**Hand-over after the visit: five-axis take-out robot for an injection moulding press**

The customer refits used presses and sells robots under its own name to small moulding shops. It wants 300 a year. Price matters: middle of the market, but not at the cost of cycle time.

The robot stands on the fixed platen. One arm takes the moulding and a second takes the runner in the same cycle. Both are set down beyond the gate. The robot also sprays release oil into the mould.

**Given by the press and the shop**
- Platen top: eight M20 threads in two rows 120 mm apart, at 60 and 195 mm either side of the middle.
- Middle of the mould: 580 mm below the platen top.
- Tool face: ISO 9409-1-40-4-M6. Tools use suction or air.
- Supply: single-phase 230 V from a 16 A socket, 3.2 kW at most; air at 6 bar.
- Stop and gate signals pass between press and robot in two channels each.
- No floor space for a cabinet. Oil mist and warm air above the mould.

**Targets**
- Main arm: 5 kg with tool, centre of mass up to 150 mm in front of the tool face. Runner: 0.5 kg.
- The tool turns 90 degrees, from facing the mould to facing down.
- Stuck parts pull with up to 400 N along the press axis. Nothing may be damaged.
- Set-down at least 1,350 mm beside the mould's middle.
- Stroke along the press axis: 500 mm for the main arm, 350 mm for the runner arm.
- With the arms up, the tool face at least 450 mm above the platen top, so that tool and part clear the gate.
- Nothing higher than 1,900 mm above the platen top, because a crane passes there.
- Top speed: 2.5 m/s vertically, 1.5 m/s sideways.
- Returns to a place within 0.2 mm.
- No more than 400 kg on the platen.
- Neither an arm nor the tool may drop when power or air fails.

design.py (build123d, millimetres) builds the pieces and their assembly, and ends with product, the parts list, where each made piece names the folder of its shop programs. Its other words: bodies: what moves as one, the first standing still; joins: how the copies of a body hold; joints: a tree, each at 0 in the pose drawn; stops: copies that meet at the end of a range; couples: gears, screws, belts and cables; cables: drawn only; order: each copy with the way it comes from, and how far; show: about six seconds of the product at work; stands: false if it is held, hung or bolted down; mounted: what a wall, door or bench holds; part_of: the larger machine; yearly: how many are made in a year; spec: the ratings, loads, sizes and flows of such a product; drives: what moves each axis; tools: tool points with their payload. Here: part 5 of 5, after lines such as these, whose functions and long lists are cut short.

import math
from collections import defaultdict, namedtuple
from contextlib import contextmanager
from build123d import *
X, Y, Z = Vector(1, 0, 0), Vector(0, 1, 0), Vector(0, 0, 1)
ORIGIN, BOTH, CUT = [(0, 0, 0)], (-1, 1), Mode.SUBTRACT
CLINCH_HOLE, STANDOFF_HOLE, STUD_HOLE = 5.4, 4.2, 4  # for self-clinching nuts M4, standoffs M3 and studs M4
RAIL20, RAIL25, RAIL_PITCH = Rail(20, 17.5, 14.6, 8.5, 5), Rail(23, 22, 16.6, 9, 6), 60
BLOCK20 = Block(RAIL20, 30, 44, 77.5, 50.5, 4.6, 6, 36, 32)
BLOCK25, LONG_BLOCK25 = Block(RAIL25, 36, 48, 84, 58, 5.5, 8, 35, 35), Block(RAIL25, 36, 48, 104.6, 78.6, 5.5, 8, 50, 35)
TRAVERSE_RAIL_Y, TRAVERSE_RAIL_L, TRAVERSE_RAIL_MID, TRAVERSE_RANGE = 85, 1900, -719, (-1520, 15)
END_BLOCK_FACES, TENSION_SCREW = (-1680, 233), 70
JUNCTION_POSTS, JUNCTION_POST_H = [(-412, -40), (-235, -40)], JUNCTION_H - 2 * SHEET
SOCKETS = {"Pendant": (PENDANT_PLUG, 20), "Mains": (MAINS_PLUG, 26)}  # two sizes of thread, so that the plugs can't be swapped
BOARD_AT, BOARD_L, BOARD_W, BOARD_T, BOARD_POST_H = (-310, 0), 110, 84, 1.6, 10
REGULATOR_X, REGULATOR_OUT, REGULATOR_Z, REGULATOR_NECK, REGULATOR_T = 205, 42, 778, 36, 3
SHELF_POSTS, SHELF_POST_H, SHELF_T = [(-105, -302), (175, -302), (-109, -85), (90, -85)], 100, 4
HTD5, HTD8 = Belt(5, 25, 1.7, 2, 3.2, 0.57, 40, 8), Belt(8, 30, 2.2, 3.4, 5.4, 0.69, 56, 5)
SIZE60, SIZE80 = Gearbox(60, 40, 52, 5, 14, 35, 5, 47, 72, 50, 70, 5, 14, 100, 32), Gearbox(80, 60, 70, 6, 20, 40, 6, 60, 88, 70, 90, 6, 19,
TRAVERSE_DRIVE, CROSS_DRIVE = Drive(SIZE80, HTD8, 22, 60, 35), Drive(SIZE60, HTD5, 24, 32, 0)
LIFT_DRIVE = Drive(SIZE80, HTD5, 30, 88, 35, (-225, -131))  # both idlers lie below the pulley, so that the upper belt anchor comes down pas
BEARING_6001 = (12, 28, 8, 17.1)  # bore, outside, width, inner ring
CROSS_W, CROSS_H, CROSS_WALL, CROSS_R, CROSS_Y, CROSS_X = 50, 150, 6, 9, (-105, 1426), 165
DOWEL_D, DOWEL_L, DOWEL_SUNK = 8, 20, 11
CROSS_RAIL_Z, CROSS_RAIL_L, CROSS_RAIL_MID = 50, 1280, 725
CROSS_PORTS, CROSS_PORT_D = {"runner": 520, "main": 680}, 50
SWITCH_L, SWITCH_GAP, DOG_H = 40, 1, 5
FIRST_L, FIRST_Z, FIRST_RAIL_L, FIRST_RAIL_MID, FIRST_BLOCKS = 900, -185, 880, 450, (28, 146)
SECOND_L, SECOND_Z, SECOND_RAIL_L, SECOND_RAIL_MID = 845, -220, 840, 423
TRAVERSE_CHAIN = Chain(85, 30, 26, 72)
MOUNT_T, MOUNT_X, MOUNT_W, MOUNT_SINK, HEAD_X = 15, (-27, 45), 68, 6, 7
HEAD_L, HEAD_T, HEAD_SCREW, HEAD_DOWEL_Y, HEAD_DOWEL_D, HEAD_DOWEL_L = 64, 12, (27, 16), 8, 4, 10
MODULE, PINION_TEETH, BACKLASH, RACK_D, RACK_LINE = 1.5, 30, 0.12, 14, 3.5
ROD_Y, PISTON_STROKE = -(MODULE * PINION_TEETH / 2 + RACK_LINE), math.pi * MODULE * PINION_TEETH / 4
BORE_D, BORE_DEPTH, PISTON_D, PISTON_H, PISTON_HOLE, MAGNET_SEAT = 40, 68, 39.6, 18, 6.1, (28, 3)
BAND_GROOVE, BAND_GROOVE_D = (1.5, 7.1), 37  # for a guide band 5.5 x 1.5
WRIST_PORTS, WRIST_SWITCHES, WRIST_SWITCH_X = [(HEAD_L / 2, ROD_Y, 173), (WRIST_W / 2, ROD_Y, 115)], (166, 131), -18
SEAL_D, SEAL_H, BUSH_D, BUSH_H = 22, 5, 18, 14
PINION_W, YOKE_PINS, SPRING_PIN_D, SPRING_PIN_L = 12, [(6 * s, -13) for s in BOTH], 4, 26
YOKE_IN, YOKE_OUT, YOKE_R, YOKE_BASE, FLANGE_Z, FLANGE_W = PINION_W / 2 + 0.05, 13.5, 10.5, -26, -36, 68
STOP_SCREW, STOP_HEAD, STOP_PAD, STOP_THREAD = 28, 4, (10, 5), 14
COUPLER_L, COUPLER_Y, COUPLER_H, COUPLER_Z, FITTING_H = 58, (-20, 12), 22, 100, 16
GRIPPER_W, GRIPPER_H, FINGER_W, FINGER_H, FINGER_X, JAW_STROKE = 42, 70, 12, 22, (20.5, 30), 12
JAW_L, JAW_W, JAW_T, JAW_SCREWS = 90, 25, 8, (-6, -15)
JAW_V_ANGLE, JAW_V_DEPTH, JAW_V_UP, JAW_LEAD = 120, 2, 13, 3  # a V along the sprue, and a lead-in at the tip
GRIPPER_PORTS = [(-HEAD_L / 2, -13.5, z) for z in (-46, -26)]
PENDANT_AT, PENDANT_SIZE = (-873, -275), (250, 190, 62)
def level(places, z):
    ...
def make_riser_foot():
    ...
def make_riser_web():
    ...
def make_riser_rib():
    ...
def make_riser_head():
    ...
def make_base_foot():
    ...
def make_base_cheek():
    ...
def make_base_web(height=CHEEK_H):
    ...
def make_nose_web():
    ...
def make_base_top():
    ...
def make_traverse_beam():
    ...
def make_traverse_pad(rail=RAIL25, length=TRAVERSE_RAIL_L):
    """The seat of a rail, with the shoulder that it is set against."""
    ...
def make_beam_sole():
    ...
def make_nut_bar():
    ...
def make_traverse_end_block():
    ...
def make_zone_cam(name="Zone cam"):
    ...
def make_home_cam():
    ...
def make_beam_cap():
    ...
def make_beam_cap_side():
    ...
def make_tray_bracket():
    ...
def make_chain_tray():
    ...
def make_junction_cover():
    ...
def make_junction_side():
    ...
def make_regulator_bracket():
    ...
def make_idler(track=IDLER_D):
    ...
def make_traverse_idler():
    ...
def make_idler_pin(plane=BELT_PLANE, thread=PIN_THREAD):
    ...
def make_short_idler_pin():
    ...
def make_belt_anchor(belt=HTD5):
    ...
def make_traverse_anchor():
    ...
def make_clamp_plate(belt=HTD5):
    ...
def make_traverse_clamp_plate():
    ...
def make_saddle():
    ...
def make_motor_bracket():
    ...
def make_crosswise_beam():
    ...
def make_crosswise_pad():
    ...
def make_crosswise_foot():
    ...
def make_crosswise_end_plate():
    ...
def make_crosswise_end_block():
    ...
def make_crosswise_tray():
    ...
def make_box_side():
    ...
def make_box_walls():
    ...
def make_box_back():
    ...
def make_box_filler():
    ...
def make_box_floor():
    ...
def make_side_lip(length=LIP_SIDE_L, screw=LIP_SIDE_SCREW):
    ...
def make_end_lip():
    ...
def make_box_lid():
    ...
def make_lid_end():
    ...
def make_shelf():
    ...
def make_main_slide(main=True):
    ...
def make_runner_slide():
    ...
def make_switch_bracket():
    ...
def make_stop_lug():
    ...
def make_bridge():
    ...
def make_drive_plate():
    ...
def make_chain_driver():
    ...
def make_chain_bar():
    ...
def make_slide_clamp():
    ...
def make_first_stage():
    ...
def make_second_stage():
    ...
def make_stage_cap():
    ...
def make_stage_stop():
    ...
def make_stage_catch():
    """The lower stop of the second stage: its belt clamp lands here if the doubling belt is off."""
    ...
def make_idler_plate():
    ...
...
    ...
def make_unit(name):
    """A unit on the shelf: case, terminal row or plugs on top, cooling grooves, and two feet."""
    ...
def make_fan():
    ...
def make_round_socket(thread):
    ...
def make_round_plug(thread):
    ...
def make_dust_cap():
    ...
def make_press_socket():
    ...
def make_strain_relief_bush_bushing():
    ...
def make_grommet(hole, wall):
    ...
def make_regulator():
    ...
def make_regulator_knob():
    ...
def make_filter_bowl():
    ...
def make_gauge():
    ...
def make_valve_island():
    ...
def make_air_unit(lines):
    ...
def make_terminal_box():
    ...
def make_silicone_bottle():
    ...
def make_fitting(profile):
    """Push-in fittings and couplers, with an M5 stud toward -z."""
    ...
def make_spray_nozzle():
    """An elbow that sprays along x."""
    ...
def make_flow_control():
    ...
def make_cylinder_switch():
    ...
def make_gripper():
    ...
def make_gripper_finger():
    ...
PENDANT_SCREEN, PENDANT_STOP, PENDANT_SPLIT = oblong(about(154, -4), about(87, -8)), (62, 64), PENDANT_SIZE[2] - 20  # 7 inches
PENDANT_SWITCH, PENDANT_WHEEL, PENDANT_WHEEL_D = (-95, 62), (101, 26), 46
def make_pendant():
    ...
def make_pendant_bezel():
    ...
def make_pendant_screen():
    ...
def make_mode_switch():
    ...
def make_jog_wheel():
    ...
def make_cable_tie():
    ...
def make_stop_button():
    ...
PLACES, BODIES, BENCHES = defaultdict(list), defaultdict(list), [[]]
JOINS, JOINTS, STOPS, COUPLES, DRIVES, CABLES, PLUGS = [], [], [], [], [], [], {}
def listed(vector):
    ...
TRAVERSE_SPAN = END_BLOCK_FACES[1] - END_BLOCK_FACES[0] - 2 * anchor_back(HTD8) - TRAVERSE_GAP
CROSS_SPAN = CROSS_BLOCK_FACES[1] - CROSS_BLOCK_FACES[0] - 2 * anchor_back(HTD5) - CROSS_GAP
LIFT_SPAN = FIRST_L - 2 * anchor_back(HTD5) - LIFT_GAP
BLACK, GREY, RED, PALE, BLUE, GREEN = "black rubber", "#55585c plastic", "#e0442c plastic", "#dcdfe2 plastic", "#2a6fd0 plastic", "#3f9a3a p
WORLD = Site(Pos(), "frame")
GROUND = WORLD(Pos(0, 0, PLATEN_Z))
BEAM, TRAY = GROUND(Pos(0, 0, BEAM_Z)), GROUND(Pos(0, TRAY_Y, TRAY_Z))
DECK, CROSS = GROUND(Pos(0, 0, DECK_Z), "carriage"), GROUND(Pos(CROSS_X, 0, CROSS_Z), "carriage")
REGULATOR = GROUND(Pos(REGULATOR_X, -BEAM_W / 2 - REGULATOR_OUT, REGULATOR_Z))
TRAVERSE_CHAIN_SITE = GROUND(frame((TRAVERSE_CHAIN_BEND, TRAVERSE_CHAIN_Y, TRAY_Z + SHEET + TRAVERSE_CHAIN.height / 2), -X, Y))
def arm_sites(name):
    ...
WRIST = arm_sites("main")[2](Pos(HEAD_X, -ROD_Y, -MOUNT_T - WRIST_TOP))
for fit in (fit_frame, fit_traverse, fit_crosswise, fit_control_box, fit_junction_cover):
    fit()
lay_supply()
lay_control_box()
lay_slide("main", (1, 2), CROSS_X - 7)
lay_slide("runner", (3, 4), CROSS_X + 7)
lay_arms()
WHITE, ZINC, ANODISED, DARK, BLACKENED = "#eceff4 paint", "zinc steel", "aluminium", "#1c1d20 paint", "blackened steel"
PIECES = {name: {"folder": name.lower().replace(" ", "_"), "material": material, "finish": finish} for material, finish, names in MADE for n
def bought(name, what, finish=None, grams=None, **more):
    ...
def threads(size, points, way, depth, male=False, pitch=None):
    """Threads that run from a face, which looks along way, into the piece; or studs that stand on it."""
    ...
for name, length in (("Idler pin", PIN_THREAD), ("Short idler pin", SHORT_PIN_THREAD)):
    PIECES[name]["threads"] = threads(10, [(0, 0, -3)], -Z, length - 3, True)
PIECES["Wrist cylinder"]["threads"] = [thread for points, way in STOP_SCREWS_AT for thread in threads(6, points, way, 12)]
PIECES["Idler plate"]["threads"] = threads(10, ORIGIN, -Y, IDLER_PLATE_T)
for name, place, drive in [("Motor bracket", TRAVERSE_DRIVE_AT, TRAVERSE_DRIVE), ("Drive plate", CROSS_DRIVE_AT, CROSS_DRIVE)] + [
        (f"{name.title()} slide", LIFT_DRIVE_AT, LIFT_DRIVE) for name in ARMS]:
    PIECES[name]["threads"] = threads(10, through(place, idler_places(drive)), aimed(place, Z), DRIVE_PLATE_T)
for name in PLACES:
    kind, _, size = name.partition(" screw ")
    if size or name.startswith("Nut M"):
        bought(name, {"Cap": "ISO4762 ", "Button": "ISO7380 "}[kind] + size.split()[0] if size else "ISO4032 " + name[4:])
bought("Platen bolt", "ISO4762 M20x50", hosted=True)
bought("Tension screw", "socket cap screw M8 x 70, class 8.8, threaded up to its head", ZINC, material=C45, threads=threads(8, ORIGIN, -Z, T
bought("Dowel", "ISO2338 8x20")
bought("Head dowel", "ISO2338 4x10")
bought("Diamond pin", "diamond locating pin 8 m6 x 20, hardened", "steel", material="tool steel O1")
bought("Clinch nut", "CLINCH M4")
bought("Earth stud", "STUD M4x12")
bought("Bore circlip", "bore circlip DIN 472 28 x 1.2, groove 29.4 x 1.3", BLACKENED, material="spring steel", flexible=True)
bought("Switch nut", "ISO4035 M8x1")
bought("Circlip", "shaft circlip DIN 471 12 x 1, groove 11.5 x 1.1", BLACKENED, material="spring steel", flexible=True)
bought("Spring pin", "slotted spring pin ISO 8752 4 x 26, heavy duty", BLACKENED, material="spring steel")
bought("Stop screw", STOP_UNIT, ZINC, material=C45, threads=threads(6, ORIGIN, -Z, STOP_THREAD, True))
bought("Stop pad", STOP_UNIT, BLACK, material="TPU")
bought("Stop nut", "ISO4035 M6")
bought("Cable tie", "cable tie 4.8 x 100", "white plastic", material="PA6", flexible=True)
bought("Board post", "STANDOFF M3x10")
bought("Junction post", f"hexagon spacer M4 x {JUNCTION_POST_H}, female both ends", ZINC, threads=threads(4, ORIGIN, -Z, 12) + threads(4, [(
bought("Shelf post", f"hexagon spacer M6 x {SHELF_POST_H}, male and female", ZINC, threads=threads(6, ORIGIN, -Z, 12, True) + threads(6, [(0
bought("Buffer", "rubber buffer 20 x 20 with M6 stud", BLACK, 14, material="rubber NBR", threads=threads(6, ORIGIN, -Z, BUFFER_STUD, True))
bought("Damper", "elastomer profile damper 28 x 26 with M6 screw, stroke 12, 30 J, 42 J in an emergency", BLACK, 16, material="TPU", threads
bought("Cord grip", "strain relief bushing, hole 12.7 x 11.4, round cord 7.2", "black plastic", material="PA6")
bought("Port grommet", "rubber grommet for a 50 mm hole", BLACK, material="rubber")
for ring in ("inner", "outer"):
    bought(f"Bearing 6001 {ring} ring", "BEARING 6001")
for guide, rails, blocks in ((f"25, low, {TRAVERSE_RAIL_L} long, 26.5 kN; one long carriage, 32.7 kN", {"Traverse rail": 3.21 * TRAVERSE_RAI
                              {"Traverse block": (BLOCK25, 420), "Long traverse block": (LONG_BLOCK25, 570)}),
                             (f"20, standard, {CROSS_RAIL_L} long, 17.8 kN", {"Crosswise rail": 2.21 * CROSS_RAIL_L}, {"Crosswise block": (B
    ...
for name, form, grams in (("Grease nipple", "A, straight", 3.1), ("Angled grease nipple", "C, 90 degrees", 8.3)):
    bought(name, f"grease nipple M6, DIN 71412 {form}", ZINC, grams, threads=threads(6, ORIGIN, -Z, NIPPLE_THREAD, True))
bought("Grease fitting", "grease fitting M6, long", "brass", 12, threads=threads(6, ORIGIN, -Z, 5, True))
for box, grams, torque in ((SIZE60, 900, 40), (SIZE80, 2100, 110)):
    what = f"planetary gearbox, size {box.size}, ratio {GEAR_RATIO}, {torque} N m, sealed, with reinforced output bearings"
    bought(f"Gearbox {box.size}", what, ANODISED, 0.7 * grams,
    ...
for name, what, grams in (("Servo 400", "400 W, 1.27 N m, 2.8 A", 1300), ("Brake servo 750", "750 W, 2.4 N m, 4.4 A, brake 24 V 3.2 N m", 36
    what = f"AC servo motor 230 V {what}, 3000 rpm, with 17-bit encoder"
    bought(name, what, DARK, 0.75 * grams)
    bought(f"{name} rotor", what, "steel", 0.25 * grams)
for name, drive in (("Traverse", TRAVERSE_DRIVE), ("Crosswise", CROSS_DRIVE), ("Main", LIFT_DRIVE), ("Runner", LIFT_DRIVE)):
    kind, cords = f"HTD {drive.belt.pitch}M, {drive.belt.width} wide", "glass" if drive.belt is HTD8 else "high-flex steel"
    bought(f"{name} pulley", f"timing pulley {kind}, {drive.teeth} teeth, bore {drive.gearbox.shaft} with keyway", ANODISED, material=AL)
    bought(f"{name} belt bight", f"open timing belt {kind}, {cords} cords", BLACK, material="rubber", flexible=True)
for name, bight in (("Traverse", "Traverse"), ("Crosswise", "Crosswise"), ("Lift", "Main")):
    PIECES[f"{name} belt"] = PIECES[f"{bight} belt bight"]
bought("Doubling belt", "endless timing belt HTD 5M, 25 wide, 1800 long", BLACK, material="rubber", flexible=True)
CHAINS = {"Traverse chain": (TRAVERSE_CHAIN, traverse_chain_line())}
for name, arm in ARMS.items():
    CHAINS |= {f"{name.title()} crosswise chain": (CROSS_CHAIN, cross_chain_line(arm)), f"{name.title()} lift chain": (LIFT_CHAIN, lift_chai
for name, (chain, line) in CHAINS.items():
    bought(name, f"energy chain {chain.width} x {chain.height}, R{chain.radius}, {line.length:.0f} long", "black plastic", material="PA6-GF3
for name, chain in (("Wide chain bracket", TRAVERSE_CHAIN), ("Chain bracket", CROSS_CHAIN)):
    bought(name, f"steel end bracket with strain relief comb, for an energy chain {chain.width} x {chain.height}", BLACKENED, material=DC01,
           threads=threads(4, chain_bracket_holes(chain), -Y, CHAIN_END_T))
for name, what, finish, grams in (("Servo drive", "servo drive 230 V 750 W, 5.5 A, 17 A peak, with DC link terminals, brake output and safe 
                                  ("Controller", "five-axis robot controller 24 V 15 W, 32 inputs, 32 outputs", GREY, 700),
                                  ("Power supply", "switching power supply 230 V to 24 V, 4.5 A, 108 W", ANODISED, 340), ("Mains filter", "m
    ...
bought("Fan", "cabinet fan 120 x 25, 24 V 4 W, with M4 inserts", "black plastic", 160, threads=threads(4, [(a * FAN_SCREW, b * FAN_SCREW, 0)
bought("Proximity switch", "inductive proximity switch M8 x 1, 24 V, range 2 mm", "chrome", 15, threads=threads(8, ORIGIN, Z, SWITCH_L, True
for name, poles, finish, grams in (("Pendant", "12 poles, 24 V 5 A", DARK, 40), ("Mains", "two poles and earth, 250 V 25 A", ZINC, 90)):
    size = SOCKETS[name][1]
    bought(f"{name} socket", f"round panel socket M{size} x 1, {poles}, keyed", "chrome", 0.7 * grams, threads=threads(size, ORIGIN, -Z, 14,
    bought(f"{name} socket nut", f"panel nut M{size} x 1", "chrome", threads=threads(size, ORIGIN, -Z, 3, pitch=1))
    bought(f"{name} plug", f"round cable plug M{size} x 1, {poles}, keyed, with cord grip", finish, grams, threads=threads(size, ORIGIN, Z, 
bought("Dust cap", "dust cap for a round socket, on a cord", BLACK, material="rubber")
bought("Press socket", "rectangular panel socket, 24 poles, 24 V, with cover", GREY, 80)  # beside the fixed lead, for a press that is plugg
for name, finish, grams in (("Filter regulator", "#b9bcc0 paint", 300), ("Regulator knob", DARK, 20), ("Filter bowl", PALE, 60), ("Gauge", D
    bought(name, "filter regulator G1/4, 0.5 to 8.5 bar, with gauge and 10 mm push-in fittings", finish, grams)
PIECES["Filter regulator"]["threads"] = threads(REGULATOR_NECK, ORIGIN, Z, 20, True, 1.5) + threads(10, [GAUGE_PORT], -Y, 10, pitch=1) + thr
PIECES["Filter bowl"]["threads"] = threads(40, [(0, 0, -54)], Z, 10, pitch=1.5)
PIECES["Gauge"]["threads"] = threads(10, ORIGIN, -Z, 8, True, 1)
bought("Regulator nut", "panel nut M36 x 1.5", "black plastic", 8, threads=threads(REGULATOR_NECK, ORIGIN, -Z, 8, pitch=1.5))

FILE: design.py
for name, finish, grams in (("Pendant", "black plastic", 900), ("Pendant bezel", "#d8352a plastic", 250), ("Pendant screen", "#20262c plastic", 150), ("Stop button", "#c01818 plastic", 30),
                            ("Mode switch", "black plastic", 15), ("Jog wheel", "black plastic", 15)):
    bought(name, "teach pendant 24 V 6 W, 7 inch screen, with mode switch, jog wheel and a stop button of four contacts", finish, grams, material="PC-ABS")
PIECES["Pendant bezel"]["threads"] = threads(16, level([PENDANT_STOP, PENDANT_SWITCH], PENDANT_SIZE[2]), Z, 12, pitch=1)
PIECES["Stop button"]["threads"] = PIECES["Mode switch"]["threads"] = threads(16, ORIGIN, -Z, 10, True, 1)
bought("Valve island", "valve island with four bistable 5/2 solenoid valves 24 V 1 W and eight inputs", "#34363a plastic", 650)
bought("Vacuum ejector", "vacuum ejector, nozzle 0.7, with filter, silencer and vacuum switch 24 V, for 4 mm hose", "#34363a plastic", 90)
bought("Wrist check valve", "double pilot-operated check valve for 4 mm hose", ANODISED, 120)
bought("Terminal box", "sensor terminal box 24 V, four ways, with M4 inserts", PALE, 60, threads=threads(4, [(9 * s, 0, 0) for s in BOTH], Y, 8))
bought("Silicone bottle", "silicone oil bottle 0.2 l, 6 bar, with dosing valve and holder", PALE, 350)
for name, what, finish in (("Push-in fitting", "push-in fitting M5 for 4 mm hose", "chrome"), ("Tool air coupler", "quick air coupler M5", DARK), ("Spray nozzle", "elbow spray nozzle M5, swivelling", DARK),
                           ("Flow control", "elbow flow control M5 for 4 mm hose", "chrome")):
    bought(name, what, finish, material="brass C360", threads=threads(5, ORIGIN, -Z, 3.5, True))
bought("Cylinder switch", "magnetic cylinder switch 24 V", "black plastic", 6)
bought("Rod bush", "sintered bronze bush 14 x 18 x 14", "bronze", material="sintered bronze")
bought("Rod seal", "rod seal 14 x 22 x 5, NBR", BLACK, material="rubber NBR")
bought("Piston seal", "ORING 36x2")
bought("Guide band", "PTFE piston guide band 40 x 37 x 5.5, split", "#8a6d4a plastic", material="PTFE", flexible=True)
bought("Stem seal", "ORING 7x1.5")
bought("Cover seal", "ORING 41x1.5")
bought("Piston magnet", "ring magnet 38 x 28 x 3", DARK, 6)
GRIPPER = "parallel gripper, air cylinder of 25 mm bore, 12 mm stroke a side, fingers geared by rack and pinion, with switch and a closing spring that keeps 40 N without air"
bought("Runner gripper", GRIPPER, ANODISED, 430, threads=threads(5, head_screws(0, 0, 0), Z, 12) + threads(5, GRIPPER_PORTS, -X, 6))
bought("Gripper finger", GRIPPER, "steel", 40)


def copies(name, piece):
    return [place * piece for place in PLACES[name]]


if __name__ == "__main__":
    assembly = Compound(children=[
        *copies("Riser foot", make_riser_foot()),  # Riser foot
        *copies("Riser web", make_riser_web()),  # Riser web
        *copies("Riser rib", make_riser_rib()),  # Riser rib
        *copies("Riser head", make_riser_head()),  # Riser head
        *copies("Base foot", make_base_foot()),  # Base foot
        *copies("Base cheek", make_base_cheek()),  # Base cheek
        *copies("Base web", make_base_web()),  # Base web
        *copies("Nose web", make_nose_web()),  # Nose web
        *copies("Base top", make_base_top()),  # Base top
        *copies("Traverse beam", make_traverse_beam()),  # Traverse beam
        *copies("Tray bracket", make_tray_bracket()),  # Tray bracket
        *copies("Traverse pad", make_traverse_pad()),  # Traverse pad
        *copies("Beam sole", make_beam_sole()),  # Beam sole
        *copies("Crosswise beam", make_crosswise_beam()),  # Crosswise beam
        *copies("Crosswise pad", make_crosswise_pad()),  # Crosswise pad
        *copies("Crosswise foot", make_crosswise_foot()),  # Crosswise foot
        *copies("Crosswise end plate", make_crosswise_end_plate()),  # Crosswise end plate
        *copies("Beam cap", make_beam_cap()),  # Beam cap
        *copies("Beam cap side", make_beam_cap_side()),  # Beam cap side
        *copies("Chain tray", make_chain_tray()),  # Chain tray
        *copies("Junction cover", make_junction_cover()),  # Junction cover
        *copies("Junction side", make_junction_side()),  # Junction side
        *copies("Crosswise tray", make_crosswise_tray()),  # Crosswise tray
        *copies("Box walls", make_box_walls()),  # Box walls
        *copies("Box side", make_box_side()),  # Box side
        *copies("Box back", make_box_back()),  # Box back
        *copies("Box floor", make_box_floor()),  # Box floor
        *copies("Side lip", make_side_lip()),  # Side lip
        *copies("End lip", make_end_lip()),  # End lip
        *copies("Box filler", make_box_filler()),  # Box filler
        *copies("Box lid", make_box_lid()),  # Box lid
        *copies("Lid end", make_lid_end()),  # Lid end
        *copies("Arm cover", make_arm_cover()),  # Arm cover
        *copies("Hose guard", make_hose_guard()),  # Hose guard
        *copies("Regulator bracket", make_regulator_bracket()),  # Regulator bracket
        *copies("Shelf", make_shelf()),  # Shelf
        *copies("Chain driver", make_chain_driver()),  # Chain driver
        *copies("Terminal bracket", make_terminal_bracket()),  # Terminal bracket
        *copies("Switch bracket", make_switch_bracket()),  # Switch bracket
        *copies("Nut bar", make_nut_bar()),  # Nut bar
        *copies("Home cam", make_home_cam()),  # Home cam
        *copies("Zone cam", make_zone_cam()),  # Zone cam
        *copies("Clamp plate", make_clamp_plate()),  # Clamp plate
        *copies("Traverse clamp plate", make_traverse_clamp_plate()),  # Traverse clamp plate
        *copies("Chain bar", make_chain_bar()),  # Chain bar
        *copies("Idler plate", make_idler_plate()),  # Idler plate
        *copies("Stage catch", make_stage_catch()),  # Stage catch
        *copies("Runner jaw", make_runner_jaw()),  # Runner jaw
        *copies("Idler pin", make_idler_pin()),  # Idler pin
        *copies("Short idler pin", make_short_idler_pin()),  # Short idler pin
        *copies("Wrist shaft", make_wrist_shaft()),  # Wrist shaft
        *copies("Wrist pinion", make_wrist_pinion()),  # Wrist pinion
        *copies("Wrist rack", make_wrist_rack()),  # Wrist rack
        *copies("Rack shoe", make_rack_shoe()),  # Rack shoe
        *copies("Saddle", make_saddle()),  # Saddle
        *copies("Traverse end block", make_traverse_end_block()),  # Traverse end block
        *copies("Crosswise end block", make_crosswise_end_block()),  # Crosswise end block
        *copies("Stage stop", make_stage_stop()),  # Stage stop
        *copies("Coupler block", make_coupler_block()),  # Coupler block
        *copies("Idler", make_idler()),  # Idler
        *copies("Traverse idler", make_traverse_idler()),  # Traverse idler
        *copies("Belt anchor", make_belt_anchor()),  # Belt anchor
        *copies("Traverse anchor", make_traverse_anchor()),  # Traverse anchor
        *copies("Motor bracket", make_motor_bracket()),  # Motor bracket
        *copies("Main slide", make_main_slide()),  # Main slide
        *copies("Runner slide", make_runner_slide()),  # Runner slide
        *copies("Stop lug", make_stop_lug()),  # Stop lug
        *copies("Bridge", make_bridge()),  # Bridge
        *copies("Drive plate", make_drive_plate()),  # Drive plate
        *copies("Slide clamp", make_slide_clamp()),  # Slide clamp
        *copies("Stage cap", make_stage_cap()),  # Stage cap
        *copies("Stage clamp", make_stage_clamp()),  # Stage clamp
        *copies("Head mount", make_head_mount()),  # Head mount
        *copies("Wrist piston", make_wrist_piston()),  # Wrist piston
        *copies("Wrist cylinder", make_wrist_cylinder()),  # Wrist cylinder
        *copies("Tool flange", make_tool_flange()),  # Tool flange
        *copies("First stage", make_first_stage()),  # First stage
        *copies("Second stage", make_second_stage()),  # Second stage
        *copies("Relay board", make_relay_board()),  # Relay board
        *copies("Nut M4", make_nut(4)),  # Nut M4
        *copies("Nut M8", make_nut(8)),  # Nut M8
        *copies("Nut M6", make_nut(6)),  # Nut M6
        *copies("Platen bolt", make_cap_screw(20, 50)),  # Platen bolt
        *copies("Tension screw", make_cap_screw(8, TENSION_SCREW)),  # Tension screw
        *copies("Dowel", make_ring(0, DOWEL_D, DOWEL_L)),  # Dowel
        *copies("Head dowel", make_ring(0, HEAD_DOWEL_D, HEAD_DOWEL_L)),  # Head dowel
        *copies("Diamond pin", make_diamond_pin()),  # Diamond pin
        *copies("Clinch nut", make_clinch_nut()),  # Clinch nut
        *copies("Earth stud", make_ring(0, STUD_HOLE, 12)),  # Earth stud
        *copies("Bore circlip", make_bore_circlip()),  # Bore circlip
        *copies("Switch nut", make_nut(8, 13, 4)),  # Switch nut
        *copies("Circlip", make_circlip()),  # Circlip
        *copies("Spring pin", make_ring(2.4, SPRING_PIN_D, SPRING_PIN_L)),  # Spring pin
        *copies("Stop screw", make_stop_screw()),  # Stop screw
        *copies("Stop pad", make_ring(0, *STOP_PAD)),  # Stop pad
        *copies("Stop nut", make_nut(6, 10, 3.2)),  # Stop nut
        *copies("Cable tie", make_cable_tie()),  # Cable tie
        *copies("Board post", make_ring(3, STANDOFF_HOLE, BOARD_POST_H)),  # Board post
        *copies("Junction post", make_post(4, 7, JUNCTION_POST_H)),  # Junction post
        *copies("Shelf post", make_post(6, 10, SHELF_POST_H, 12)),  # Shelf post
        *copies("Buffer", make_buffer()),  # Buffer
        *copies("Damper", make_damper()),  # Damper
        *copies("Cord grip", make_strain_relief_bush_bushing()),  # Cord grip
        *copies("Port grommet", make_grommet(CROSS_PORT_D, CROSS_WALL)),  # Port grommet
        *copies("Bearing 6001 inner ring", make_bearing_ring(BEARING_6001, True)),  # Bearing 6001 inner ring
        *copies("Bearing 6001 outer ring", make_bearing_ring(BEARING_6001, False)),  # Bearing 6001 outer ring
        *copies("Traverse rail", make_rail(RAIL25, TRAVERSE_RAIL_L)),  # Traverse rail
        *copies("Traverse block", make_guide_block(BLOCK25)),  # Traverse block
        *copies("Long traverse block", make_guide_block(LONG_BLOCK25)),  # Long traverse block
        *copies("Crosswise rail", make_rail(RAIL20, CROSS_RAIL_L)),  # Crosswise rail
        *copies("Crosswise block", make_guide_block(BLOCK20)),  # Crosswise block
        *copies("Lift rail", make_rail(RAIL20, FIRST_RAIL_L)),  # Lift rail
        *copies("Second lift rail", make_rail(RAIL20, SECOND_RAIL_L)),  # Second lift rail
        *copies("Lift block", make_guide_block(BLOCK20)),  # Lift block
        *copies("Grease fitting", make_grease_fitting()),  # Grease fitting
        *copies("Grease nipple", make_grease_nipple()),  # Grease nipple
        *copies("Angled grease nipple", make_angled_grease_nipple()),  # Angled grease nipple
        *copies("Gearbox 60", make_gearbox(SIZE60)),  # Gearbox 60
        *copies("Gearbox 60 output", make_gearbox_output(SIZE60)),  # Gearbox 60 output
        *copies("Gearbox 60 input", make_gearbox_input(SIZE60)),  # Gearbox 60 input
        *copies("End washer M5", make_ring(5.3, 22, 2)),  # End washer M5
        *copies("Gearbox 80", make_gearbox(SIZE80)),  # Gearbox 80
        *copies("Gearbox 80 output", make_gearbox_output(SIZE80)),  # Gearbox 80 output
        *copies("Gearbox 80 input", make_gearbox_input(SIZE80)),  # Gearbox 80 input
        *copies("End washer M6", make_ring(6.4, 28, 2)),  # End washer M6
        *copies("Servo 400", make_servo(CROSS_DRIVE)),  # Servo 400
        *copies("Servo 400 rotor", make_servo_rotor(CROSS_DRIVE)),  # Servo 400 rotor
        *copies("Brake servo 750", make_servo(LIFT_DRIVE)),  # Brake servo 750
        *copies("Brake servo 750 rotor", make_servo_rotor(LIFT_DRIVE)),  # Brake servo 750 rotor
        *copies("Traverse pulley", make_pulley(TRAVERSE_DRIVE)),  # Traverse pulley
        *copies("Traverse belt bight", make_belt_bight(TRAVERSE_DRIVE)),  # Traverse belt bight
        *copies("Crosswise pulley", make_pulley(CROSS_DRIVE)),  # Crosswise pulley
        *copies("Crosswise belt bight", make_belt_bight(CROSS_DRIVE)),  # Crosswise belt bight
        *copies("Main pulley", make_pulley(LIFT_DRIVE)),  # Main pulley
        *copies("Main belt bight", make_belt_bight(LIFT_DRIVE)),  # Main belt bight
        *copies("Runner pulley", make_pulley(LIFT_DRIVE)),  # Runner pulley
        *copies("Runner belt bight", make_belt_bight(LIFT_DRIVE)),  # Runner belt bight
        *copies("Traverse belt", make_belt(HTD8, TRAVERSE_SPAN)),  # Traverse belt
        *copies("Crosswise belt", make_belt(HTD5, CROSS_SPAN)),  # Crosswise belt
        *copies("Lift belt", make_belt(HTD5, LIFT_SPAN)),  # Lift belt
        *copies("Doubling belt", make_doubling_belt()),  # Doubling belt
        *copies("Traverse chain", make_energy_chain(*CHAINS["Traverse chain"])),  # Traverse chain
        *copies("Runner crosswise chain", make_energy_chain(*CHAINS["Runner crosswise chain"])),  # Runner crosswise chain
        *copies("Runner lift chain", make_energy_chain(*CHAINS["Runner lift chain"])),  # Runner lift chain
        *copies("Main crosswise chain", make_energy_chain(*CHAINS["Main crosswise chain"])),  # Main crosswise chain
        *copies("Main lift chain", make_energy_chain(*CHAINS["Main lift chain"])),  # Main lift chain
        *copies("Wide chain bracket", make_chain_bracket(TRAVERSE_CHAIN)),  # Wide chain bracket
        *copies("Chain bracket", make_chain_bracket()),  # Chain bracket
        *copies("Servo drive", make_unit("Servo drive")),  # Servo drive
        *copies("Controller", make_unit("Controller")),  # Controller
        *copies("Power supply", make_unit("Power supply")),  # Power supply
        *copies("Mains filter", make_unit("Mains filter")),  # Mains filter
        *copies("Braking resistor", make_unit("Braking resistor")),  # Braking resistor
        *copies("Circuit breaker", make_unit("Circuit breaker")),  # Circuit breaker
        *copies("Contactor", make_unit("Contactor")),  # Contactor
        *copies("Safety relay", make_unit("Safety relay")),  # Safety relay
        *copies("Air manifold", make_unit("Air manifold")),  # Air manifold
        *copies("Pressure switch", make_unit("Pressure switch")),  # Pressure switch
        *copies("Fan", make_fan()),  # Fan
        *copies("Proximity switch", make_ring(0, 8, SWITCH_L)),  # Proximity switch
        *copies("Pendant socket", make_round_socket(SOCKETS["Pendant"][1])),  # Pendant socket
        *copies("Pendant socket nut", make_nut(SOCKETS["Pendant"][1], 24, 3)),  # Pendant socket nut
        *copies("Pendant plug", make_round_plug(SOCKETS["Pendant"][1])),  # Pendant plug
        *copies("Mains socket", make_round_socket(SOCKETS["Mains"][1])),  # Mains socket
        *copies("Mains socket nut", make_nut(SOCKETS["Mains"][1], 30, 3)),  # Mains socket nut
        *copies("Mains plug", make_round_plug(SOCKETS["Mains"][1])),  # Mains plug
        *copies("Dust cap", make_dust_cap()),  # Dust cap
        *copies("Press socket", make_press_socket()),  # Press socket
        *copies("Filter regulator", make_regulator()),  # Filter regulator
        *copies("Regulator knob", make_regulator_knob()),  # Regulator knob
        *copies("Filter bowl", make_filter_bowl()),  # Filter bowl
        *copies("Gauge", make_gauge()),  # Gauge
        *copies("Gauge dial", make_ring(0, 39, 1)),  # Gauge dial
        *copies("Regulator nut", make_nut(REGULATOR_NECK, 42, 8)),  # Regulator nut
        *copies("Pendant", make_pendant()),  # Pendant
        *copies("Pendant bezel", make_pendant_bezel()),  # Pendant bezel
        *copies("Pendant screen", make_pendant_screen()),  # Pendant screen
        *copies("Stop button", make_stop_button()),  # Stop button
        *copies("Mode switch", make_mode_switch()),  # Mode switch
        *copies("Jog wheel", make_jog_wheel()),  # Jog wheel
        *copies("Valve island", make_valve_island()),  # Valve island
        *copies("Vacuum ejector", make_air_unit(1)),  # Vacuum ejector
        *copies("Wrist check valve", make_air_unit(2)),  # Wrist check valve
        *copies("Terminal box", make_terminal_box()),  # Terminal box
        *copies("Silicone bottle", make_silicone_bottle()),  # Silicone bottle
        *copies("Push-in fitting", make_fitting([(10, 0), (10, 12), (7, 12), (7, 14), (9, 14), (9, FITTING_H)])),  # Push-in fitting
        *copies("Tool air coupler", make_fitting([(9, 0), (9, 8), (11, 8), (11, 30), (8, 30), (8, 38)])),  # Tool air coupler
        *copies("Spray nozzle", make_spray_nozzle()),  # Spray nozzle
        *copies("Flow control", make_flow_control()),  # Flow control
        *copies("Cylinder switch", make_cylinder_switch()),  # Cylinder switch
        *copies("Rod bush", make_ring(RACK_D + 0.02, BUSH_D, BUSH_H)),  # Rod bush
        *copies("Rod seal", make_ring(RACK_D - 0.8, SEAL_D + 0.4, SEAL_H)),  # Rod seal
        *copies("Piston seal", make_o_ring(36, 2)),  # Piston seal
        *copies("Guide band", make_ring(BAND_GROOVE_D, BORE_D - 0.04, 5.5)),  # Guide band
        *copies("Stem seal", make_o_ring(7, 1.5)),  # Stem seal
        *copies("Cover seal", make_o_ring(41, 1.5)),  # Cover seal
        *copies("Piston magnet", make_ring(MAGNET_SEAT[0] + 0.1, 38, MAGNET_SEAT[1])),  # Piston magnet
        *copies("Runner gripper", make_gripper()),  # Runner gripper
        *copies("Gripper finger", make_gripper_finger()),  # Gripper finger
        *copies("Button screw M4x6 with thread lock", make_button_screw(4, 6)),  # Button screw M4x6 with thread lock
        *copies("Button screw M4x8 with thread lock", make_button_screw(4, 8)),  # Button screw M4x8 with thread lock
        *copies("Button screw M4x10 with thread lock", make_button_screw(4, 10)),  # Button screw M4x10 with thread lock
        *copies("Button screw M4x12 with thread lock", make_button_screw(4, 12)),  # Button screw M4x12 with thread lock
        *copies("Button screw M5x10 with thread lock", make_button_screw(5, 10)),  # Button screw M5x10 with thread lock
        *copies("Button screw M5x12 with thread lock", make_button_screw(5, 12)),  # Button screw M5x12 with thread lock
        *copies("Button screw M6x12 with thread lock", make_button_screw(6, 12)),  # Button screw M6x12 with thread lock
        *copies("Cap screw M3x10", make_cap_screw(3, 10)),  # Cap screw M3x10
        *copies("Cap screw M4x12", make_cap_screw(4, 12)),  # Cap screw M4x12
        *copies("Cap screw M4x12 with thread lock", make_cap_screw(4, 12)),  # Cap screw M4x12 with thread lock
        *copies("Cap screw M4x16", make_cap_screw(4, 16)),  # Cap screw M4x16
        *copies("Cap screw M4x16 with thread lock", make_cap_screw(4, 16)),  # Cap screw M4x16 with thread lock
        *copies("Cap screw M4x35 with thread lock", make_cap_screw(4, 35)),  # Cap screw M4x35 with thread lock
        *copies("Cap screw M4x40 with thread lock", make_cap_screw(4, 40)),  # Cap screw M4x40 with thread lock
        *copies("Cap screw M5x10", make_cap_screw(5, 10)),  # Cap screw M5x10
        *copies("Cap screw M5x12", make_cap_screw(5, 12)),  # Cap screw M5x12
        *copies("Cap screw M5x16", make_cap_screw(5, 16)),  # Cap screw M5x16
        *copies("Cap screw M5x20", make_cap_screw(5, 20)),  # Cap screw M5x20
        *copies("Cap screw M5x20 with thread lock", make_cap_screw(5, 20)),  # Cap screw M5x20 with thread lock
        *copies("Cap screw M5x25", make_cap_screw(5, 25)),  # Cap screw M5x25
        *copies("Cap screw M5x25 with thread lock", make_cap_screw(5, 25)),  # Cap screw M5x25 with thread lock
        *copies("Cap screw M5x35", make_cap_screw(5, 35)),  # Cap screw M5x35
        *copies("Cap screw M6x10 with thread lock", make_cap_screw(6, 10)),  # Cap screw M6x10 with thread lock
        *copies("Cap screw M6x12", make_cap_screw(6, 12)),  # Cap screw M6x12
        *copies("Cap screw M6x16", make_cap_screw(6, 16)),  # Cap screw M6x16
        *copies("Cap screw M6x20", make_cap_screw(6, 20)),  # Cap screw M6x20
        *copies("Cap screw M6x25", make_cap_screw(6, 25)),  # Cap screw M6x25
        *copies("Cap screw M6x25 with thread lock", make_cap_screw(6, 25)),  # Cap screw M6x25 with thread lock
        *copies("Cap screw M6x30 with thread lock", make_cap_screw(6, 30)),  # Cap screw M6x30 with thread lock
        *copies("Cap screw M8x20", make_cap_screw(8, 20)),  # Cap screw M8x20
        *copies("Cap screw M8x30 with thread lock", make_cap_screw(8, 30)),  # Cap screw M8x30 with thread lock
        *copies("Cap screw M8x35", make_cap_screw(8, 35)),  # Cap screw M8x35
        *copies("Cap screw M8x45", make_cap_screw(8, 45)),  # Cap screw M8x45
        *copies("Cap screw M8x50", make_cap_screw(8, 50)),  # Cap screw M8x50
        *copies("Cap screw M8x55", make_cap_screw(8, 55)),  # Cap screw M8x55
        *copies("Cap screw M10x50", make_cap_screw(10, 50)),  # Cap screw M10x50
        *copies("Cap screw M12x35", make_cap_screw(12, 35)),  # Cap screw M12x35
        *copies("Cap screw M16x30", make_cap_screw(16, 30)),  # Cap screw M16x30
    ])

product = {
    "name": "Five-axis take-out robot for an injection moulding press",
    "yearly": 300,
    "pieces": PIECES,
    "bodies": dict(BODIES),
    "joins": JOINS,
    # The two crosswise ranges overlap: the controller keeps the slides 354 apart, and a buffer backs it up.
    "joints": JOINTS,
    "stops": STOPS,  # the servo axes end at the controller's limits, 5 to 10 short of their buffers and dampers
    "couples": COUPLES,
    "drives": DRIVES,  # a servo's "peak" is the torque limit set in its drive, 1.2 to 1.4 times the motor's rating; belts and arms are sized for it
    "tools": [{"on": "Tool flange-1", "at": listed(WRIST.point(0, 0, FLANGE_Z)), "payload_kg": 5},
              {"on": "Runner gripper-1", "at": listed(arm_sites("runner")[2].point(HEAD_X, 0, JAW_V_UP - MOUNT_T - GRIPPER_H - 1 - JAW_L)), "payload_kg": 0.5}],
    # 230 V, 14 A: mains plug, traverse chain, C16 breaker, 20 A filter; from there to the 24 V supply, and through the 25 A contactor to the five drives, in cores of 2.5 mm2.
    # DC link, 325 V: joins the five drives, so that all brake into the one 200 W resistor on drive 1.
    # 24 V, 4.5 A, orange: controller and pendant (0.9 A), safety relays, contactor coil and torque-off inputs (0.5), two fans (0.4), three brakes by way of the drives (1.5),
    #   valves and switches (0.6), relay board (0.1).
    # Drive 1: traverse. Drives 2 and 3: main vertical and crosswise. Drives 4 and 5: runner vertical and crosswise. Each could give 17 A, and is limited to 6.2 A (750 W) or 3.6 A (400 W).
    #   Each has a black power cable (4 x 0.75, with two more cores from its brake output on the traverse and vertical axes) and a grey encoder cable.
    # Controller inputs: two carriage switches and the pressure switch by their own leads; each arm's home, arm-up, wrist, vacuum and gripper switches through its valve island
    #   and grey signal cable. The mould is cleared to close only when vacuum and gripper switches report the moulding and the runner.
    # Stop and gate, two channels each, as EUROMAP 67 has them: the pendant's button and the press's stop lie in series on the relay board, and go by the yellow cable to safety relay 1;
    #   the gate's contacts go to safety relay 2. Either relay has the axes ramped down at once, and 0.6 s later opens the contactor and the drives' safe torque off; the brakes then close.
    #   The contactor's mirror contact lies in their reset loops. Two more contacts of the pendant's button stop the press.
    # Other press signals: thin black lead, relay board, grey cable, controller. The force-guided relays for "area free" and "close mould" are fed by the two arm-up switches in series,
    #   or by the zone switch, which that grey cable brings past the controller.
    # Earth: mains socket to the studs of tray and junction cover; the mains lead's third core to the studs of shelf, box and lid; each drive by its feet, each motor by its fourth core.
    # Air, 6 bar: filter regulator, traverse chain, manifold, one blue hose to each valve island. One tool coupler has vacuum from the ejector, the other air.
    #   The check valve shuts both sides of the wrist's piston when the air fails.
    "cables": CABLES,
    "order": BENCHES[0],

    "show": [{"move": {"traverse": 8, "main crosswise": -370, "runner crosswise": 90, "wrist piston": PISTON_STROKE}, "seconds": 0.9},
             {"move": {"main vertical": -575, "runner vertical": -201}, "seconds": 0.9},
             {"move": {"main crosswise": -300, "runner crosswise": 50}, "seconds": 0.3},
             {"move": {"main crosswise": -380, "runner crosswise": 120, "runner jaw 1": 10}, "seconds": 0.4},
             {"move": {"main vertical": 0, "runner vertical": 390}, "seconds": 0.9},
             {"move": {"traverse": -1000, "main crosswise": -100, "runner crosswise": 260, "wrist piston": 0}, "seconds": 1.4},
             {"move": {"main vertical": -440, "runner vertical": 100, "runner jaw 1": 0}, "seconds": 0.8},
             {"move": {"main vertical": 0, "runner vertical": 390}, "seconds": 0.8},
             {"move": {"traverse": 0, "main crosswise": 0, "runner crosswise": 0}, "seconds": 1.4}],
    "part_of": "injection moulding press",
    "stands": False,
    "mounted": ["Riser foot-1"],
    "spec": {"grams": 360000, "volts": 230, "watts": 3200,
             "loads": [{"on": "Tool flange-1", "newtons": 400, "way": [0, 1, 0]}, {"in": "Wrist cylinder-1", "bar": 6}],  # parts that stick in the mould take the crosswise drive's torque limit
             "flows": [{"of": "air", "bar": 6, "in": listed(WRIST.point(x + 9, y - 19, z)), "out": listed(WRIST.point(14, y, z)), "bore": 2} for x, y, z in WRIST_PORTS]},
}
